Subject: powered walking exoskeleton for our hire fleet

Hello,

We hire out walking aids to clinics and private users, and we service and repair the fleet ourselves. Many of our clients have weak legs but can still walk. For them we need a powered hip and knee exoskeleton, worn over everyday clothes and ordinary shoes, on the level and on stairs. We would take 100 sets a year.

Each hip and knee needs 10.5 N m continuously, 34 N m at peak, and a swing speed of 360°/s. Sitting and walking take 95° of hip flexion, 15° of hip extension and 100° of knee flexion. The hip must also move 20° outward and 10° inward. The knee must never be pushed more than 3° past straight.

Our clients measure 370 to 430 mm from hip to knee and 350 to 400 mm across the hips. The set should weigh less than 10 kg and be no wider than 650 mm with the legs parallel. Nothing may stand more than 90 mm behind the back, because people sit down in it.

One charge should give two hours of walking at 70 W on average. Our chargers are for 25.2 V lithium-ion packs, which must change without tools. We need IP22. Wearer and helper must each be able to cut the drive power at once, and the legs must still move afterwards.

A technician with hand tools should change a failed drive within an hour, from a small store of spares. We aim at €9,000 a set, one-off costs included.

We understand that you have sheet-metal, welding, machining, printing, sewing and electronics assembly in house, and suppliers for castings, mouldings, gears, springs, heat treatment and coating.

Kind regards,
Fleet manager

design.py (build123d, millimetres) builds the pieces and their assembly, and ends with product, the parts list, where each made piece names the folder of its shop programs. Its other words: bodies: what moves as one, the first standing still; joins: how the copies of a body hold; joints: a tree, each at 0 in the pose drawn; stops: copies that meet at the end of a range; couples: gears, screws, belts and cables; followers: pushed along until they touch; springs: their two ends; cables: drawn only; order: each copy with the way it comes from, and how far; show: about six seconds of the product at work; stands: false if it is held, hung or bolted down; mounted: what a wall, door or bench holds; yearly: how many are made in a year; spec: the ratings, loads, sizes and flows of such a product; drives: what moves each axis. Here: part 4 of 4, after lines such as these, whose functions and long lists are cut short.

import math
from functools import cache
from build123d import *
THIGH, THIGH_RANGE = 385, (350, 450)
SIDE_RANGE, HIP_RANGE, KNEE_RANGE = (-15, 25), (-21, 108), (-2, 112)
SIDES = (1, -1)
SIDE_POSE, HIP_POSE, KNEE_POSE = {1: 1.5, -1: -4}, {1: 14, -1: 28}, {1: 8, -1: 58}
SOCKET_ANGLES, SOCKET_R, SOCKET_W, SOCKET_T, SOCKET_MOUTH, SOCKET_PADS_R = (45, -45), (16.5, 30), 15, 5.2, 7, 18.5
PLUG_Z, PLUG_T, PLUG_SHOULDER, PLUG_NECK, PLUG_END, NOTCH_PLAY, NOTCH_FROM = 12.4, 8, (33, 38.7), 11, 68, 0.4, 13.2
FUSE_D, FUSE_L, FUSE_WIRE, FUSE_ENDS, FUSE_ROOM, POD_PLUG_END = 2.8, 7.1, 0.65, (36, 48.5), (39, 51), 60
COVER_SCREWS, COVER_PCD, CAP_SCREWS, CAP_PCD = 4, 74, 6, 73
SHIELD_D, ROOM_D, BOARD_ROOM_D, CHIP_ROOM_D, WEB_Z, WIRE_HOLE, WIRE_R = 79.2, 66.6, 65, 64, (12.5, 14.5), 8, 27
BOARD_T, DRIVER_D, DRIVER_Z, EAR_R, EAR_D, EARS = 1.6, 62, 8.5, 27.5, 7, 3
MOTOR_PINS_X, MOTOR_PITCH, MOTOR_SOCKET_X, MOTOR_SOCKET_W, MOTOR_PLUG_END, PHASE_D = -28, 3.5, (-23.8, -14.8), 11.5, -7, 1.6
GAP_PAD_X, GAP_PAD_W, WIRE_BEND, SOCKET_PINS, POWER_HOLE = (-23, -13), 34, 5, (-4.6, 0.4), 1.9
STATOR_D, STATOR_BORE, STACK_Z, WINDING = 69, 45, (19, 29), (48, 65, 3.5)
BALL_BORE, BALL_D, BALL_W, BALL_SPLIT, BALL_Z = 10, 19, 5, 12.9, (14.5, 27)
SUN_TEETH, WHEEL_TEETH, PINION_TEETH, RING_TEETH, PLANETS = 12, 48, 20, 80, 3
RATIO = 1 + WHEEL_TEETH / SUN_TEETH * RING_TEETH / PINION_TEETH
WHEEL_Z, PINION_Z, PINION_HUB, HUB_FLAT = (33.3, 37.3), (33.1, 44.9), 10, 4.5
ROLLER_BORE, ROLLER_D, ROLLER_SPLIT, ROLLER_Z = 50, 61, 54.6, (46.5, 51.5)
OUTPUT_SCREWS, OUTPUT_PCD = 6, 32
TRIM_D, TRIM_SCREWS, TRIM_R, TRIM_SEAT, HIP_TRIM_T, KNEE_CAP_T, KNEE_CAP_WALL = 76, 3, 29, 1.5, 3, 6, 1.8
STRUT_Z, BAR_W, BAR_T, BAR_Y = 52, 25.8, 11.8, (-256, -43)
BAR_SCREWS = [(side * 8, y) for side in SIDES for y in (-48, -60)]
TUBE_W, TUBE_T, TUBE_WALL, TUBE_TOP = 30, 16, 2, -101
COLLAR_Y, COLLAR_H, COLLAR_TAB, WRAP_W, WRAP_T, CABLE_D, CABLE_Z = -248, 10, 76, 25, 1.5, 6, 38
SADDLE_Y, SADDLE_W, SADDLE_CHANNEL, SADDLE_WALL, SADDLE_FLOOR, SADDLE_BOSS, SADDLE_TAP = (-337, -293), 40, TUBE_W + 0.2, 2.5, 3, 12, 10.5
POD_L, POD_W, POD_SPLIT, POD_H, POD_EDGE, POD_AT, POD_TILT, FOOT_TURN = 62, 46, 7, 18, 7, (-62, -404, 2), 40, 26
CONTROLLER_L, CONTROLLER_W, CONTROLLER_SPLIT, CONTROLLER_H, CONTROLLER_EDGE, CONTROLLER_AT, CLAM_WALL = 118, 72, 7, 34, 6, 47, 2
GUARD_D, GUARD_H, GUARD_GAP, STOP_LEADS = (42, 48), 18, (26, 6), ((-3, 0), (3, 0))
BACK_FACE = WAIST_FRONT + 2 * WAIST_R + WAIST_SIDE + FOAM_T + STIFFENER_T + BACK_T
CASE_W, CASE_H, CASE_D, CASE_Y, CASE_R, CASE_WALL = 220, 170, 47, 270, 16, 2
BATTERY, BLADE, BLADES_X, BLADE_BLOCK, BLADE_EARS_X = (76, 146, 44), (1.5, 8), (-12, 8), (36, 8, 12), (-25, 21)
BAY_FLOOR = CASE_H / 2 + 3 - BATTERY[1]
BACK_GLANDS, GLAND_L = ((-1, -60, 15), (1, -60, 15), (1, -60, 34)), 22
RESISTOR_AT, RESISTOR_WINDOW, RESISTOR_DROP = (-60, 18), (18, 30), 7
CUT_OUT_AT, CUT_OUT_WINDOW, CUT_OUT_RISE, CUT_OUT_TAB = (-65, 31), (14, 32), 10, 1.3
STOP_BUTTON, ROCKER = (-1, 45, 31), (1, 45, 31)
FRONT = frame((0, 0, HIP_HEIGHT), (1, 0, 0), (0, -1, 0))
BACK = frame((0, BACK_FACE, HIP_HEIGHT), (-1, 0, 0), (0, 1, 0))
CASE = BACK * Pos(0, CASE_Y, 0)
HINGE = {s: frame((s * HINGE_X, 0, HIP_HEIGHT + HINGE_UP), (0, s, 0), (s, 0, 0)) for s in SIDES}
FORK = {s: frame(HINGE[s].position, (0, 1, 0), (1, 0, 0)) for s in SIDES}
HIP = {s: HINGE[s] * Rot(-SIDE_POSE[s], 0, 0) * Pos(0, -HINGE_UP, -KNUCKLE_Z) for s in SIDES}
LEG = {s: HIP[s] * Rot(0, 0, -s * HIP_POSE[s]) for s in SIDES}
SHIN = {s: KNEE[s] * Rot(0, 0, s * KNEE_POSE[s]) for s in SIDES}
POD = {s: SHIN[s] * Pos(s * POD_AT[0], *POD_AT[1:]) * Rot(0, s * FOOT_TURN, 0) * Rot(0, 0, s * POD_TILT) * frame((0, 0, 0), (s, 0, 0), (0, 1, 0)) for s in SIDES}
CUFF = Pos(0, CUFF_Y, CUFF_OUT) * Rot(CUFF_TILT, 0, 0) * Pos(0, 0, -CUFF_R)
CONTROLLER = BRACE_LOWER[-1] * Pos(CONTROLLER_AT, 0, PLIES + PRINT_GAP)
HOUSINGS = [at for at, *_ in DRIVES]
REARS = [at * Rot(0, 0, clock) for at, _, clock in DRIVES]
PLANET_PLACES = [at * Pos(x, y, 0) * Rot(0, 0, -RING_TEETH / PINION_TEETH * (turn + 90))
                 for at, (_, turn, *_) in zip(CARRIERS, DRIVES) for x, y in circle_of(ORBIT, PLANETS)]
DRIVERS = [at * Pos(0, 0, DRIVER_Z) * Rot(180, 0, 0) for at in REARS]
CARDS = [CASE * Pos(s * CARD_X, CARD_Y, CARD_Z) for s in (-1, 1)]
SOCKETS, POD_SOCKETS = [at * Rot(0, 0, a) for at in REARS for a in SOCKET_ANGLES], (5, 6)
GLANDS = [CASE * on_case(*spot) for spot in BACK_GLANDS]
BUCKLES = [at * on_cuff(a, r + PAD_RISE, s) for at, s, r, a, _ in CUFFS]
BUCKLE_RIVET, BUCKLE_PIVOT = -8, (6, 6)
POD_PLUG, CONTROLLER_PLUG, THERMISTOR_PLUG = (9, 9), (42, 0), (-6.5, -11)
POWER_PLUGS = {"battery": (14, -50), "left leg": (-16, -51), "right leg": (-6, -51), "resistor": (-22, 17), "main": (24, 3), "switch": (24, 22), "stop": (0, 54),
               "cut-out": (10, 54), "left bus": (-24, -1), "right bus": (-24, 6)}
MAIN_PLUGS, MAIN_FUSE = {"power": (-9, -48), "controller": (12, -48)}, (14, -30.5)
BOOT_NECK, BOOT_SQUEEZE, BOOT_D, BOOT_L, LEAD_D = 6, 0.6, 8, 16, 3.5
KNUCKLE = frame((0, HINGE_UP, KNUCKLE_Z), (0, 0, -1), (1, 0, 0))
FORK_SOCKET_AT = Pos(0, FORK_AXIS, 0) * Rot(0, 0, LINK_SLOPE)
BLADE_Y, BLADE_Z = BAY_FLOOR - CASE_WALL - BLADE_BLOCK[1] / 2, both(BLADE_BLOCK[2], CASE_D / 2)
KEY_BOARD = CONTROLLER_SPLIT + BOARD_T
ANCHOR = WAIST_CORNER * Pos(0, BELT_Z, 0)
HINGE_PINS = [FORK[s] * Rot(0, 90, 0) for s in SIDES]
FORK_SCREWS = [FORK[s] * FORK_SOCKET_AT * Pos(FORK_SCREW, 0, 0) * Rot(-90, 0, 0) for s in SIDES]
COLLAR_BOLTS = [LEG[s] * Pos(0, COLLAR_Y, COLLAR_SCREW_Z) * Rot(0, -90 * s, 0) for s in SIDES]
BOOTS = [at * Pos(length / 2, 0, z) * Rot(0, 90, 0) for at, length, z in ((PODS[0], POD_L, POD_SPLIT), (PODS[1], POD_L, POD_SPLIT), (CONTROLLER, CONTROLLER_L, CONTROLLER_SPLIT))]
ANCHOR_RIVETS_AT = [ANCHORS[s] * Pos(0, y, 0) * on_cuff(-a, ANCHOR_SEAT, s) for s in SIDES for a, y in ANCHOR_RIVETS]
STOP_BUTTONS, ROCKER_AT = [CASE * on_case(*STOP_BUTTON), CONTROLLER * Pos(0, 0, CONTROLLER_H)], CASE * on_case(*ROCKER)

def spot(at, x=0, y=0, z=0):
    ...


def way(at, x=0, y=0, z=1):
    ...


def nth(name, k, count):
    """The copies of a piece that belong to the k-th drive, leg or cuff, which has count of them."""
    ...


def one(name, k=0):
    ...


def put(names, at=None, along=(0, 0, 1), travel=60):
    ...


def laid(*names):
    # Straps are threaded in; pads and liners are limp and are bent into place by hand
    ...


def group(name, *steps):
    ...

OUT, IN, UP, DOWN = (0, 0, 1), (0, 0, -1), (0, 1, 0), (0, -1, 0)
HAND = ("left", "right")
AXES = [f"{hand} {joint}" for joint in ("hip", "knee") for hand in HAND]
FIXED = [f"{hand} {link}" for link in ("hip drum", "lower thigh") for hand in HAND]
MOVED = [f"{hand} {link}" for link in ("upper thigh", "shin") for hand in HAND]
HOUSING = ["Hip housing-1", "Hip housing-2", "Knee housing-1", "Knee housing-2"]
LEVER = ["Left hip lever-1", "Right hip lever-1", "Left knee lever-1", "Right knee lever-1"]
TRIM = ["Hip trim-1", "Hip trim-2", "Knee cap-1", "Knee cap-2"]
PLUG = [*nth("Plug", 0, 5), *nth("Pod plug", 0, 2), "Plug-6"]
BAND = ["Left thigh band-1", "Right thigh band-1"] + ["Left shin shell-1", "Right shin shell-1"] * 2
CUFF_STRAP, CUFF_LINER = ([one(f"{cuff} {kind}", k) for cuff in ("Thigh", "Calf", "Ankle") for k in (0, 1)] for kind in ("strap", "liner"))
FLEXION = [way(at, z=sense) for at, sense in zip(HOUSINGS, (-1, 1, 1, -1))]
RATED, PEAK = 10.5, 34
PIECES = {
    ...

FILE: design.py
    **{name: {"bought": standard} for name, standard in {
        "Rotor bearing outer": "BEARING 6800", "Rotor bearing inner": "BEARING 6800", "Output seal": "ORING 53x1", "Cover seal": "ORING 67x1", "Main switch": "SWITCH rocker",
        "Encoder rod": "ISO2338 2.5x40", "Cable gland": "GLAND M12", "Hinge clip": "DIN6799 6",
        "Cap screw": "ISO10642 M3x22", "Carrier screw": "ISO10642 M3x10", "Lever screw": "ISO10642 M4x14", "Strut screw": "ISO10642 M4x14",
        "Cover screw": "ISO7380 M2.5x20", "Driver screw": "ISO7380 M2.5x6", "Trim screw": "ISO7380 M3x6", "Lid screw": "ISO7380 M3x8",
        "Collar screw": "ISO7380 M3x12", "Resistor screw": "ISO7380 M3x12", "Case screw": "ISO7380 M4x10", "Strap screw": "ISO7380 M5x16", "Band screw": "ISO7380 M5x20",
        "Cut-out screw": "ISO7380 M3x8", "Back shell screw": "ISO7380 M3x8", "Pinch screw": "ISO7380 M5x20",
        "Rail screw": "ISO7380 M5x20", "Shell screw": "ISO7380 M5x25", "Tongue screw": "ISO7380 M6x25", "Link screw": "ISO7380 M6x30",
        "Bracket screw": "ISO7380 M6x25", "Lock screw": "ISO4026 M5x10", "Link nut": "ISO7040 M6", "Collar nut": "ISO4032 M3",
        "Card screw": "TAPPING 2.9x8", "Connector screw": "TAPPING 2.9x9.5", "Controller screw": "TAPPING 2.9x13", "Pod screw": "TAPPING 2.2x9.5",
        "Lid insert": "INSERT M3x5", "Cuff rivet": "RIVET 3x6", "Anchor rivet": "RIVET 3x6", "Belt rivet": "RIVET 4x15.5"}.items()},
}

bodies = {"pelvis": ["Back plate-1"], **{name: [] for name in FIXED + MOVED}}
joins, joints, couples, stops, drives, order, cables = [], [], [], [], [], [], []


def cable(d, *points):
    """Each point: body, frame, place in it, direction in it."""
    cables.append({"d": d, "finish": "black rubber", "through": [[body, spot(at, *place), way(at, *along)] for body, at, place, along in points]})


# Screws in metal and the set screws have a locking patch. The lock screws of the thigh hold 800 N at 1 N m, and sleeve and strut bear a hand's 3 N m on the key.
# Waist, chest and brace straps are reeved round the bars of their buckles and adjusters and set by their tails: the belt lets out by 140, each brace by 130.
# Each cuff strap lets out by 80 at its eye. Doubled ends are stitched over 38; the shoulder straps' are clamped under a thick washer.
#
# Supply rails
#   VBAT 25.2 V, 40 A peak, 40 A fuse: battery connector -> power board -> relay -> transistor switch -> VDRIVE. The relay closes on a 22 ohm
#     precharge resistor (1.3 A), and the transistors follow. A helper's stop button on the back, the brake resistor's thermal cut-out and the wearer's button
#     on the chest lie in series in one loop, which holds both relay and transistors; the logic stays up. A latch keeps the drives off until both
#     side keys are held. The main board reads the loop and VDRIVE, and does not start if either switch has stuck.
#   VDRIVE 25.2 V, 20 A peak and a 15 A fuse a leg, in 1.5 mm2: power board -> hip cable -> hip driver -> thigh cable -> knee driver. Each driver draws
#     10 A at most. What the drives give back goes into the battery; above 31 V a chopper leads it into the brake resistor on the back plate (200 W peak).
#     If the chopper sticks, the cut-out beside the resistor drops VDRIVE in about half a minute, when the plate as a whole is 12 K warmer.
#     The pods take VDRIVE from the knees, each through the 0.5 A pod fuse in its plug, and terminate the CAN pair that runs in the leg cables.
#   SWITCHED 25.2 V, 1 A fuse: VBAT -> main switch -> the 5 V converter and the stop loop. Switched off, nothing draws current.
#   5 V, 1 A, with CAN and the stop loop: power board -> main board -> controller lead.
#   Each driver makes its own 3.3 V and gives 15 A peak to its stator's three phases, with the thermistor's pair; both encoder chips are on it. No brakes.
for k, at in enumerate(HOUSINGS):
    axis, fixed, moved, rear = AXES[k], FIXED[k], MOVED[k], REARS[k]
    this = lambda name: one(name, k)
    front_outer, front_inner = one("Rotor bearing outer", k + 4), one("Rotor bearing inner", k + 4)
    bodies[fixed] += [HOUSING[k], *map(this, ("Ring gear", "Bearing cap", "Output seal", "Output bearing outer", "Stop pin", "Stator", "Rotor bearing outer",
                                              "Wave spring", "End shield", "Driver board", "Motor socket", "Motor plug", "Thermal pad", "Cover seal", "Rear cover", "Cover pad")),
                      *nth("Cap screw", k, CAP_SCREWS), *nth("Driver screw", k, EARS), *nth("Cover screw", k, COVER_SCREWS), *nth("Cap dowel", k, 2), *nth("Socket", k, 2), *PLUG[2 * k:2 * k + 2]]
    bodies[moved] += [LEVER[k], TRIM[k], front_outer, *map(this, ("Carrier", "Carrier plate", "Output bearing inner", "Encoder rod", "Magnet holder", "Output magnet")),
                      *nth("Carrier screw", k, PLANETS), *nth("Planet pin", k, PLANETS), *nth("Lever screw", k, OUTPUT_SCREWS), *nth("Trim screw", k, TRIM_SCREWS)]
    bodies[f"{axis} rotor"] = [front_inner, *map(this, ("Rotor hub", "Rotor", "Sun gear", "Rotor magnet", "Rotor bearing inner"))]
    joins += [[this(a), this(b), how] for a, b, how in (
        ("Sun gear", "Rotor hub", "press"), ("Rotor", "Rotor hub", "glue"), ("Rotor magnet", "Rotor hub", "glue"), ("Rotor bearing inner", "Rotor hub", "press"),
        ("Output bearing inner", "Carrier", "press"), ("Encoder rod", "Carrier", "press"), ("Magnet holder", "Encoder rod", "press"), ("Output magnet", "Magnet holder", "glue"),
        ("Stop pin", "Bearing cap", "press"), ("Wave spring", "End shield", "press"), ("Thermal pad", "End shield", "glue"), ("Cover pad", "Rear cover", "glue"), ("Motor socket", "Driver board", "solder"))]
    joins += [[this("Stator"), HOUSING[k], "glue"], [front_inner, this("Rotor hub"), "press"], *[[port, this("Driver board"), "solder"] for port in nth("Socket", k, 2)],
              *[[pin, this("Carrier"), "press"] for pin in nth("Planet pin", k, PLANETS)], *[[pin, HOUSING[k], "press"] for pin in nth("Cap dowel", k, 2)]]
    # The range is the controller's, and the stop pin ends it a degree further. A straightening knee ends on the pin, and its drive lets go a degree before.
    limits, pose = ((HIP_RANGE, HIP_POSE), (KNEE_RANGE, KNEE_POSE))[k // 2]
    joints += [{"name": axis, "type": "hinge", "on": fixed, "moves": moved, "at": spot(at, z=ROLLER_Z[0]), "axis": FLEXION[k], "range": [end - pose[SIDES[k % 2]] for end in limits]},
               {"name": f"{axis} rotor", "type": "hinge", "on": fixed, "moves": f"{axis} rotor", "at": spot(at, z=BALL_Z[0]), "axis": FLEXION[k]}]
    couples.append({"follows": f"{axis} rotor", "drive": axis, "ratio": RATIO, "between": [this("Sun gear"), one("Planet wheel", PLANETS * k)], "planet": True})
    drives.append({"joint": axis, "by": [this("Stator"), this("Rotor")], "rated": RATED, "peak": PEAK, "speed": 360})
    for n in range(PLANETS * k, PLANETS * (k + 1)):
        planet, pinion, wheel, cage = f"{axis} planet {n % PLANETS + 1}", one("Planet pinion", n), one("Planet wheel", n), one("Needle cage", n)
        bodies[planet] = [pinion, wheel]
        bodies[moved].append(cage)
        joins.append([wheel, pinion, "glue"])
        joints.append({"name": planet, "type": "hinge", "on": moved, "moves": planet, "at": spot(PLANET_PLACES[n], z=WHEEL_Z[1]), "axis": FLEXION[k]})
        couples.append({"follows": planet, "drive": axis, "ratio": -RING_TEETH / PINION_TEETH, "between": [pinion, this("Ring gear")], "planet": True})
        order.append(group(planet, put(pinion), put(wheel, at, IN, 15), put(cage, at, IN, 20)))
    plugs = {n: f"@{axis} pod plug" if n in POD_SOCKETS else PLUG[n] for n in (2 * k, 2 * k + 1)}
    if "knee" in axis:
        fused, fuse = one("Pod plug", k % 2), one("Pod fuse", k % 2)
        bodies[fixed].append(fuse)
        joins.append([fuse, fused, "solder"])
        stops.append({"joint": axis, "at": limits[0] - pose[SIDES[k % 2]], "between": [this("Stop pin"), LEVER[k]]})
        order.append(group(f"{axis} pod plug", put(fused), put(fuse, SOCKETS[POD_SOCKETS[k % 2]], (1, 0, 0), 35)))
    order += [
        group(f"{axis} carrier", put(this("Carrier")), put(nth("Planet pin", k, PLANETS), at, IN, 40), put(this("Encoder rod"), at, IN)),
        group(f"{axis} output", put(this("Bearing cap")), put(this("Stop pin"), at, OUT, 15), put(this("Output seal"), at, IN, 15),
              put([this("Output bearing outer"), this("Output bearing inner")], at, IN, 15), put(f"@{axis} carrier", at, IN, 20)),
        group(f"{axis} rotor", put(this("Rotor hub")), put(this("Sun gear"), at, OUT, 20), put(this("Rotor"), at, OUT, 20), put([front_outer, front_inner], at, OUT, 20),
              put([this("Rotor bearing outer"), this("Rotor bearing inner")], at, IN, 15)),
        group(f"{axis} shield", put(this("End shield")), put(this("Wave spring"), at, OUT, 15), put(this("Thermal pad"), at, IN, 20)),
        group(f"{axis} magnet", put(this("Magnet holder")), put(this("Output magnet"), at, IN, 10)),
        group(f"{axis} driver", put(this("Driver board")), put(nth("Socket", k, 2), at, OUT, 10), put(this("Motor socket"), at, IN, 10)),
        # The sun is meshed in view, before the stator goes in; the stator's plugs are passed through the end shield as it goes on.
        # For service the gearing comes out with the cap, from the output side.
        group(axis, put(HOUSING[k]), put(nth("Cap dowel", k, 2), at, OUT, 25),
              put(this("Ring gear"), at, OUT, 25), put(f"@{axis} output", at), put(nth("Cap screw", k, CAP_SCREWS), at, OUT, 30),
              *[put(f"@{axis} planet {n + 1}", at, IN) for n in range(PLANETS)], put(this("Carrier plate"), at, IN), put(nth("Carrier screw", k, PLANETS), at, IN, 40),
              put(f"@{axis} rotor", at, IN), put(this("Stator"), at, IN, 40), put(f"@{axis} shield", at, IN, 30), put(this("Rotor magnet"), at, IN, 20),
              put(f"@{axis} magnet", at, IN, 25), put(f"@{axis} driver", at, IN, 20), put(nth("Driver screw", k, EARS), at, IN, 20),
              {"put": [this("Motor plug")], "path": [[6.2 * v for v in way(rear, 1, 0, 0)], [15 * v for v in way(rear, *IN)]]},
              *[put(name, SOCKETS[n], (1, 0, 0), 25) for n, name in plugs.items()],
              put(this("Cover seal"), at, IN, 15), put(this("Rear cover"), at, IN, 30), put(nth("Cover screw", k, COVER_SCREWS), at, IN, 35), put(this("Cover pad"), at, IN, 15),
              put(LEVER[k], at, OUT, 30), put(nth("Lever screw", k, OUTPUT_SCREWS), at, OUT, 25))]
    # Three phases and the thermistor's pair: from the winding through the shield's web and the board's notch to their plugs
    wire_z = BOARD_T + SOCKET_T / 2
    on_driver = lambda x, y, z, *along: (fixed, DRIVERS[k], (x, y, z), along)
    to_notch = lambda x: (on_driver(x, -WIRE_R, DRIVER_Z - STACK_Z[0] + WINDING[2], *OUT), on_driver(x, -WIRE_R, wire_z - WIRE_BEND, *OUT), on_driver(x, WIRE_BEND - WIRE_R, wire_z, *UP))
    for n in range(3):
        x = MOTOR_PLUG_END + WIRE_BEND + 1 + n * (PHASE_D + 0.1)
        cable(PHASE_D, *to_notch(x), on_driver(x, (n - 1) * MOTOR_PITCH + MOTOR_PLUG_END - x, wire_z, *UP), on_driver(MOTOR_PLUG_END, (n - 1) * MOTOR_PITCH, wire_z, -1, 0, 0))
    cable(1.2, *to_notch(1.3 - WIRE_HOLE / 2), on_driver(THERMISTOR_PLUG[0], THERMISTOR_PLUG[1] - 3, wire_z - 1, *UP))

order.append(put("Back plate-1"))
order += [put("Width rail-1", BACK), put(nth("Rail screw", 0, 4), BACK, IN, 20)]

for k, s in enumerate(SIDES):
    hand, leg, shin, this = HAND[k], LEG[s], SHIN[s], lambda name: one(name, k)
    drum, upper, lower, shank = FIXED[k], MOVED[k], FIXED[k + 2], MOVED[k + 2]
    link = f"{hand.capitalize()} waist link-1"
    cuffs = (k, k + 2, k + 4)
    cuff_parts = lambda c: [one("Buckle base", c), one("Cuff rivet", c), CUFF_STRAP[c], CUFF_LINER[c]]
    pod = [*map(this, ("Pod base", "Pod lid", "Pod board", "Shoe strap", "Cable boot")), *nth("Pod screw", k, 2)]
    bodies[drum] += nth("Hinge bush", k, 2)
    bodies[upper] += [this("Upper strut"), *nth("Strut screw", k, len(BAR_SCREWS))]
    bodies[lower] += [*map(this, ("Lower strut", "Lock sleeve", "Strut collar", "Collar screw", "Collar nut", "Cuff saddle")), BAND[k], *cuff_parts(k),
                      *[copy for name in ("Lock screw", "Cable wrap", "Tongue screw", "Band washer", "Band screw") for copy in nth(name, k, 2)]]
    bodies[shank] += [this("Shin bracket"), this("Bracket screw"), BAND[k + 2], *nth("Shell screw", k, 3), this("Nut bar"), *cuff_parts(k + 2), *cuff_parts(k + 4), *pod]
    joins += [*[[bush, HOUSING[k], "press"] for bush in nth("Hinge bush", k, 2)], [this("Hinge clip"), this("Hinge pin"), "snap"],
              [this("Strut collar"), this("Lower strut"), "clamp"], *[[wrap, this("Lower strut"), "glue"] for wrap in nth("Cable wrap", k, 2)],
              *[[CUFF_LINER[c], BAND[c], "glue"] for c in cuffs],
              [this("Shoe strap"), this("Pod lid"), "glue"], [this("Shoulder pad"), this("Shoulder strap"), "glue"],
              *[[this(a), this(b), "sew"] for a, b in (("Adjuster tab", "Shoulder strap"), ("Chest strap", "Adjuster tab"))], [this("Waist strap"), "Waist stiffener-1", "sew"],
              *[[this(a), this(b), "sew"] for a, b in (("Adjuster tab", "Strap adjuster"), ("Strap keeper", "Brace strap"))]]
    for c, cuff, link_body in zip(cuffs, ("thigh", "calf", "ankle"), (lower, shank, shank)):
        buckle = f"{hand} {cuff} buckle"
        bodies[buckle] = [one("Buckle lever", c)]
        joints.append({"name": buckle, "type": "hinge", "on": link_body, "moves": buckle, "at": spot(BUCKLES[c], BUCKLE_PIVOT[0], 0, BUCKLE_PIVOT[1]), "axis": way(BUCKLES[c], *UP),
                       "range": [0, 80], "holds_by": [one("Buckle lever", c), CUFF_STRAP[c]]})
    # The side hinge is free: the wearer's leg is the load that moves it. To swing the left leg fully in, he first takes the right one aside
    side_range, lengths = [end - SIDE_POSE[s] for end in SIDE_RANGE], [end - THIGH for end in THIGH_RANGE]
    joints += [{"name": f"{hand} side hinge", "type": "hinge", "on": "pelvis", "moves": drum, "at": spot(HINGE[s]), "axis": way(HINGE[s], -1, 0, 0), "range": side_range, "holds_by": "load",
                **({"after": {"right side hinge": 10}} if s > 0 else {})},
               {"name": f"{hand} thigh length", "type": "slide", "on": upper, "moves": lower, "at": spot(leg, 0, TUBE_TOP, STRUT_Z), "axis": way(leg, *DOWN), "range": lengths,
                "holds_by": [one("Lock screw", 2 * k), this("Upper strut")]}]
    stops += [*[{"joint": f"{hand} side hinge", "at": end, "between": [HOUSING[k], this("Hinge fork")]} for end in side_range],
              *[{"joint": f"{hand} thigh length", "at": end, "between": [lock, this("Upper strut")]} for end, lock in zip(lengths, nth("Lock screw", k, 2))]]
    cuff_steps = lambda c: [put([one("Buckle base", c), one("Buckle lever", c)], BUCKLES[c], OUT, 20), put(one("Cuff rivet", c), BUCKLES[c], IN, 15),
                            *laid(CUFF_STRAP[c])]
    front = (-s, 0, 0)
    order += [
        group(f"{hand} band", put(BAND[k]), *cuff_steps(k)),
        group(f"{hand} shell", put(BAND[k + 2]), put(this("Nut bar"), shin, UP, 65), *cuff_steps(k + 2), *cuff_steps(k + 4), *laid(CUFF_LINER[k + 2], CUFF_LINER[k + 4])),
        group(f"{hand} lower leg", put(f"@{hand} knee"), put(TRIM[k + 2], shin, OUT, 20), put(nth("Trim screw", k + 2, TRIM_SCREWS), shin, OUT, 20),
              put(this("Lower strut"), leg, UP), put(this("Cuff saddle"), leg, IN, 12), put(nth("Tongue screw", k, 2), leg, OUT, 35),
              put(f"@{hand} band", leg * CUFF, IN, 15), put(nth("Band washer", k, 2), leg * CUFF, IN, 15), put(nth("Band screw", k, 2), leg * CUFF, IN, 30), *laid(CUFF_LINER[k]),
              put(this("Strut collar"), leg, UP, 160), put(this("Collar nut"), COLLAR_BOLTS[k], IN, 20), put(this("Collar screw"), COLLAR_BOLTS[k], OUT, 25),
              put(this("Lock sleeve"), leg, UP, 120), *laid(*nth("Cable wrap", k, 2)),
              put(this("Shin bracket"), shin, front, 20), put(this("Bracket screw"), shin, front, 30), put(f"@{hand} shell", shin, DOWN, 80), put(nth("Shell screw", k, 3), shin, front, 40)),
        group(f"{hand} leg", put(f"@{hand} hip"), *[put(bush, HIP[s] * KNUCKLE, along, 15) for bush, along in zip(nth("Hinge bush", k, 2), (OUT, IN))],
              put(this("Upper strut"), leg, DOWN, 40), put(nth("Strut screw", k, len(BAR_SCREWS)), leg, OUT, 25), put(TRIM[k], leg, OUT, 30), put(nth("Trim screw", k, TRIM_SCREWS), leg, OUT, 20),
              put(f"@{hand} lower leg", leg, DOWN, 180), put(nth("Lock screw", k, 2), leg, OUT, 20)),
        put(link, FRONT, (s, 0, 0), 80), put(this("Link screw"), BACK, DOWN, 40), put(this("Link nut"), BACK, UP, 15), put(nth("Pinch screw", k, 2), BACK, DOWN, 25),
        put(this("Hinge fork"), FORK[s] * FORK_SOCKET_AT, (-1, 0, 0), 45), put(one("Link screw", k + 2), FORK_SCREWS[k], OUT, 40), put(one("Link nut", k + 2), FORK_SCREWS[k], IN, 15),
        put(f"@{hand} leg", HIP[s], DOWN, 30), put(this("Hinge pin"), HINGE_PINS[k], IN), put(this("Hinge clip"), HINGE_PINS[k], DOWN, 10),
        group(f"{hand} pod", put(this("Pod base")), put(this("Pod board"), POD[s], OUT, 20), put(this("Cable boot"), POD[s], OUT, 20), put(this("Pod lid"), POD[s], OUT, 20),
              put(nth("Pod screw", k, 2), POD[s], IN, 20), *laid(this("Shoe strap"))),
        put(f"@{hand} pod", shin, DOWN)]
    hip_in, hip_out, knee_in, knee_out = (SOCKETS[2 * d + (n if s > 0 else 1 - n)] for d in (k, k + 2) for n in (0, 1))
    plug_end, plug_out, plug_in, rear_z = (PLUG_END, 0, PLUG_Z), (1, 0, 0), (-1, 0, 0), -BACK_FACE
    cable(CABLE_D, ("pelvis", GLANDS[k], (0, 0, -8), OUT), ("pelvis", GLANDS[k], (0, 0, GLAND_L), OUT), ("pelvis", FRONT, (s * 196, 190, rear_z - 3), (s, -0.7, 0.7)),
          ("pelvis", FRONT, (s * 202, 128, rear_z + 21), (-s * 0.1, -1, 0.1)), ("pelvis", FRONT, (s * 188, 45, -120), (-s * 0.1, -1, 0)),
          (drum, HIP[s], (s * 100, -50, PLUG_Z), DOWN), (drum, HIP[s], (s * 79, -71, PLUG_Z), (-s, 0, 0)), (drum, hip_in, plug_end, plug_in))
    # The bows above the wraps are slack for the hip's range; a longer thigh draws cable from the loop behind the cuff
    cable(CABLE_D, (drum, hip_out, plug_end, plug_out), (upper, leg, (-s * 54, -106, 20), (0, -1, 0.3)), (upper, leg, (s * 34, -166, 34), DOWN),
          (lower, leg, (0, COLLAR_Y + COLLAR_H / 2 + WRAP_W, CABLE_Z), DOWN), (lower, leg, (0, COLLAR_Y - WRAP_W + 4, CABLE_Z), DOWN),
          (lower, leg, (s * 20, SADDLE_Y[1] + CABLE_D / 2 + 1, CABLE_Z), (s, 0, 0)), (lower, leg, (s * 64, -274, 34), (s, 0, -0.2)), (lower, leg, (s * 84, -296, 24), (0, -1, -0.4)),
          (lower, knee_in, plug_end, plug_in))
    # The pod's lead: its supply core starts at the fuse, and its three other cores pass beside that
    in_plug = lambda x, y: (lower, knee_out, (x, y, PLUG_Z), plug_out)
    cable(0.8, in_plug(FUSE_ENDS[1], 0), in_plug(FUSE_ROOM[1], 0))
    cable(1.4, in_plug(FUSE_ROOM[0], 2.5), in_plug(FUSE_ROOM[0] + FUSE_L, 2.5), in_plug(FUSE_ROOM[1], 1))
    cable(LEAD_D, in_plug(FUSE_ROOM[1], 0), in_plug(POD_PLUG_END, 0), (shank, shin, (s * 22, -105, 30), (-s * 0.7, -1, 0.2)), (shank, shin, (-s * 8, -200, 32), (0, -1, -0.1)),
          (shank, shin, (-s * 14, -292, 22), (0, -1, 0.3)), (shank, shin, (-s * 19, -288, 42), (0, 1, 0.3)), (shank, shin, (-s * 24, -272, 24), (0, -0.6, -1)),
          (shank, shin, (-s * 22, -325, 19), (s * 0.2, -1, -0.1)), (shank, shin, (-s * 18, -350, 6), (-s * 0.2, -0.8, -1)), (shank, BOOTS[k], (0, 0, BOOT_L), IN),
          (shank, POD[s], (POD_L / 2 - 4, 0, POD_SPLIT), (-1, 0, 0)), (shank, POD[s], (*POD_PLUG, POD_SPLIT + BOARD_T + 2), (-1, 0.3, 0)))

# The bars of the controller's loops are glued to the strap's inner ply, which keeps it at its height; the tail stays free.
# For service its front comes off with board and button, and its back stays on the strap.
joins += [["Controller back-1", "Brace strap-2", "glue"], ["Controller light-1", "Controller front-1", "press"], ["Main switch-1", "Back case-1", "snap"], ["Battery-1", "Back lid-1", "snap"], ["Back pad-1", "Back shell-1", "glue"],
          ["Waist pad-1", "Waist stiffener-1", "glue"],
          *[[switch, "Controller board-1", "solder"] for switch in nth("Side key", 0, 2)],
          *[[insert, "Back case-1", "press"] for insert in nth("Lid insert", 0, 4)]]
order += [
    group("back unit", put("Back case-1"), put(nth("Lid insert", 0, 4), CASE, OUT, 15), {"put": ["Battery connector-1"], "path": [[0, 0, -11.5], [0, 50, 0]]},
          put(nth("Connector screw", 0, 2), CASE)),
    put("@back unit", CASE), put(nth("Case screw", 0, 4), CASE), put("Brake resistor-1", CASE), put("Resistor screw-1", CASE),
    put("Thermal cut-out-1", CASE), put("Cut-out screw-1", CASE),
    put(["Power board-1", "Main board-1"], CASE), put(nth("Card screw", 0, 8), CASE),
    *[step for n, at in enumerate(GLANDS) for step in (put(one("Cable gland", n), at, OUT, 15), put(one("Gland nut", n), at, IN, 10))],
    put("Stop button-1", STOP_BUTTONS[0], OUT, 30), put("Stop button nut-1", STOP_BUTTONS[0], IN, 25), put("Main switch-1", ROCKER_AT, OUT, 30),
    put("Back lid-1", CASE, OUT, 20), put(nth("Lid screw", 0, 4), CASE, OUT, 20), put("Battery-1", CASE, UP, 160),
    put("Waist stiffener-1", BACK, IN, 20), put("Belt plate-1", BACK, IN, 20), put(nth("Belt rivet", 0, 4), BACK, OUT, 25),
    put("Back shell-1", BACK, IN, 20), put(nth("Back shell screw", 0, 4), BACK, IN, 15), put("Back pad-1", BACK, IN, 20), *laid("Waist strap-1", "Waist strap-2"),
    put("Left belt anchor-1", ANCHOR, (1, 0, 0.8), 30), put("Right belt anchor-1", ANCHOR, (-1, 0, 0.8), 30),
    *[put(one("Anchor rivet", n), at, OUT, 15) for n, at in enumerate(ANCHOR_RIVETS_AT)], *laid("Waist pad-1"),
    {"put": ["Waist buckle plug-1", "Waist buckle socket-1"], "along": "Waist strap-1"},
    *laid("Shoulder strap-1", "Shoulder strap-2"), put(nth("Strap washer", 0, 2), BACK, OUT, 15), put(nth("Strap screw", 0, 2), BACK, OUT, 15), *laid("Shoulder pad-1", "Shoulder pad-2"),
    group("key board", put("Controller board-1"), put(nth("Side key", 0, 2), CONTROLLER, OUT, 10)),
    group("controller", put("Controller front-1"), put("Controller light-1", CONTROLLER, OUT, 30),
          put("Stop button-2", STOP_BUTTONS[1], OUT, 40), put("Stop button nut-2", STOP_BUTTONS[1], IN, 30),
          put("@key board", CONTROLLER, IN, 20), put("Cable boot-3", CONTROLLER, IN, 20),
          put("Controller back-1", CONTROLLER, IN, 20), put(nth("Controller screw", 0, 4), CONTROLLER, IN, 25)),
    *laid("Brace strap-1", "Brace strap-2"), {"put": ["@controller"], "along": "Brace strap-2"},
    *[{"put": [one(name, k)], "along": one("Brace strap", k)} for name in ("Strap keeper", "Strap adjuster") for k in (0, 1)],
    *laid("Adjuster tab-1", "Adjuster tab-2", "Chest strap-1", "Chest strap-2"), {"put": ["Chest buckle plug-1", "Chest buckle socket-1"], "along": "Chest strap-1"}]

cable(LEAD_D, ("pelvis", CONTROLLER, (*CONTROLLER_PLUG, CONTROLLER_SPLIT + BOARD_T + 2), (1, 0, 0)), ("pelvis", BOOTS[2], (0, 0, -4), OUT), ("pelvis", BOOTS[2], (0, 0, BOOT_L), OUT),
      ("pelvis", FRONT, (-190, 150, 108), (-0.3, -1, -0.2)), ("pelvis", FRONT, (-212, 82, 62), (-0.2, -0.6, -1)), ("pelvis", FRONT, (-190, 110, 0), (0.1, 0.8, -1)),
      ("pelvis", FRONT, (-182, 196, -115), (0, 0.5, -1)), ("pelvis", GLANDS[2], (0, 0, GLAND_L), IN), ("pelvis", GLANDS[2], (0, 0, -8), IN))
for x, y in STOP_LEADS:
    cable(1.5, ("pelvis", CONTROLLER, (x, y, CONTROLLER_H - 20), IN), ("pelvis", CONTROLLER, (x, y, KEY_BOARD), IN))
UNDER_BAY, GLAND_X = BAY_FLOOR - 17, CASE_W / 2 - 8
inside = lambda x, y, z, *along: ("pelvis", CASE, (x, y, z), along)
power = lambda plug, along, x=0, y=0: ("pelvis", CARDS[0] * Pos(x, y), (*POWER_PLUGS[plug], BOARD_T), along)
main = lambda plug, along: ("pelvis", CARDS[1], (*MAIN_PLUGS[plug], BOARD_T), along)
in_gland = lambda n, y, z: inside(BACK_GLANDS[n][0] * GLAND_X, BACK_GLANDS[n][1] + y, BACK_GLANDS[n][2] + z, -BACK_GLANDS[n][0], 0, 0)
for k in SIDES:
    cable(3.8, inside(sum(BLADES_X) / 2 - BLADE_BLOCK[0] / 2, BLADE_Y - 2 * k, 27.5, -1, 0, 0), inside(-43, BLADE_Y - 2 * k, 28, -1, 0, 0),
          inside(-58 - 2 * k, -54 + 2 * k, 27 + 2 * k, -0.2, 1, -0.3), power("battery", IN, 0, 3.6 * k))
    cable(2.2, in_gland(0, -1.2 * k, -1), inside(-88, -62 - 1.2 * k, 24, 0.2, 0, 1), inside(-88, -52, 34 + 1.2 * k, -0.2, 1, 0), power("left leg", IN, 0, 2.5 * k))
    cable(2.2, in_gland(1, -1.2 * k, -1), inside(45, UNDER_BAY - 1.2 * k, 11, -1, 0, 0), inside(-50, UNDER_BAY - 1.2 * k, 11, -1, 0, 0), inside(-76, -66 - 1.2 * k, 24, -0.5, 0.4, 1),
          inside(-80, -52, 34 + 1.2 * k, *UP), power("right leg", IN, 0, 2.5 * k))
    cable(1.5, inside(RESISTOR_AT[0] - 4 * k, RESISTOR_AT[1] - 20, 3.5, 0, -1, 0.2), inside(-72, -10 + k, 4.5, -1, 0, 0), inside(-98, 27 + 2.5 * k, 4, -1, 0, 0),
          inside(-105, 27 + 2.5 * k, 10, *OUT), inside(-106, 27 + 2.5 * k, 20, *OUT), inside(-101, 27 + 2.5 * k, 26, 1, 0, 0), power("resistor", IN, 0, 2.5 * k))
cable(4, power("main", OUT), inside(-50, -4, 38, *DOWN), inside(-50, -52, 38, *DOWN), inside(-30, UNDER_BAY, 38, 1, 0, 0), inside(40, UNDER_BAY, 38, 1, 0, 0), inside(63, -54, 33, 0.2, 1, -0.4),
      main("power", IN))
cable(3, in_gland(2, 0, 0), inside(87, -48, 30, -0.1, 1, -0.5), main("controller", IN))
cable(1.5, in_gland(0, 0, 1.5), inside(-94, -56, 26, 0, 0.5, 1), inside(-98, -36, 32, *UP), inside(-98, -2, 30, *UP), power("left bus", IN))
cable(1.5, in_gland(1, 0, 1.5), inside(45, UNDER_BAY, 15, -1, 0, 0), inside(-50, UNDER_BAY, 15, -1, 0, 0), inside(-92, -60, 38, -0.5, 1, 0.2), inside(-98, 4, 36, *UP), power("right bus", IN))
for k in SIDES:
    cable(1.5, inside(20 - CASE_W / 2, STOP_BUTTON[1] + 3 * k, STOP_BUTTON[2], 1, 0, 0), power("stop", IN, -k))
    x = CUT_OUT_AT[0] + 2.5 * k
    cable(1.5, inside(x, CUT_OUT_AT[1] + 21, 3.2, *UP), inside(x, 68, 4, *UP), inside(x, 75, 11, *OUT), inside(x, 75, 19, *OUT), inside(x, 69.5, 25, *DOWN), power("cut-out", IN, k))
    cable(1.5, inside(CASE_W / 2 - 17, ROCKER[1] + 3 * k, ROCKER[2], -1, 0, 0), inside(47, 10, 33 + k, *DOWN), inside(47, -58, 33 + k, *DOWN),
          inside(30, UNDER_BAY - 4, 33 + k, -1, 0, 0), inside(-30, UNDER_BAY - 4, 33 + k, -1, 0, 0), inside(-44, -58, 33 + k, *UP), inside(-44, 18, 33 + k, *UP), power("switch", IN, 0, k))


def gait(left_hip, left_knee, right_hip, right_knee, seconds, left_out=0, right_out=0):
    angles = (left_hip - HIP_POSE[1], right_hip - HIP_POSE[-1], left_knee - KNEE_POSE[1], right_knee - KNEE_POSE[-1])
    return {"move": {**dict(zip(AXES, angles)), "left side hinge": left_out, "right side hinge": right_out}, "seconds": seconds}


product = {
    "name": "Powered hip and knee exoskeleton",
    "yearly": 100,
    "pieces": PIECES,
    "bodies": bodies,
    "joins": joins,
    "joints": joints,
    "stops": stops,
    "couples": couples,
    "followers": [],
    "springs": [],
    "drives": drives,
    "cables": cables,
    "order": order,
    "show": [gait(0, 12, 36, 45, 0.6), gait(-16, 14, 26, 6, 0.6), gait(8, 62, 6, 14, 0.6), gait(28, 6, -16, 14, 0.6), gait(4, 12, 12, 66, 0.6),
             gait(-4, 8, 72, 88, 0.8, right_out=10), gait(-10, 40, 14, 14, 0.7), gait(72, 88, -4, 8, 0.9, left_out=8), gait(HIP_POSE[1], KNEE_POSE[1], HIP_POSE[-1], KNEE_POSE[-1], 0.8)],
    "stands": False,
    "mounted": ["Back plate-1"],
    "spec": {"grams": 8500, "volts": 25.2, "watts": 70, "ip": 22, "run_hours": 2,
             "loads": [{"joint": axis, "newton_metres": PEAK} for axis in AXES[::2]]},
}
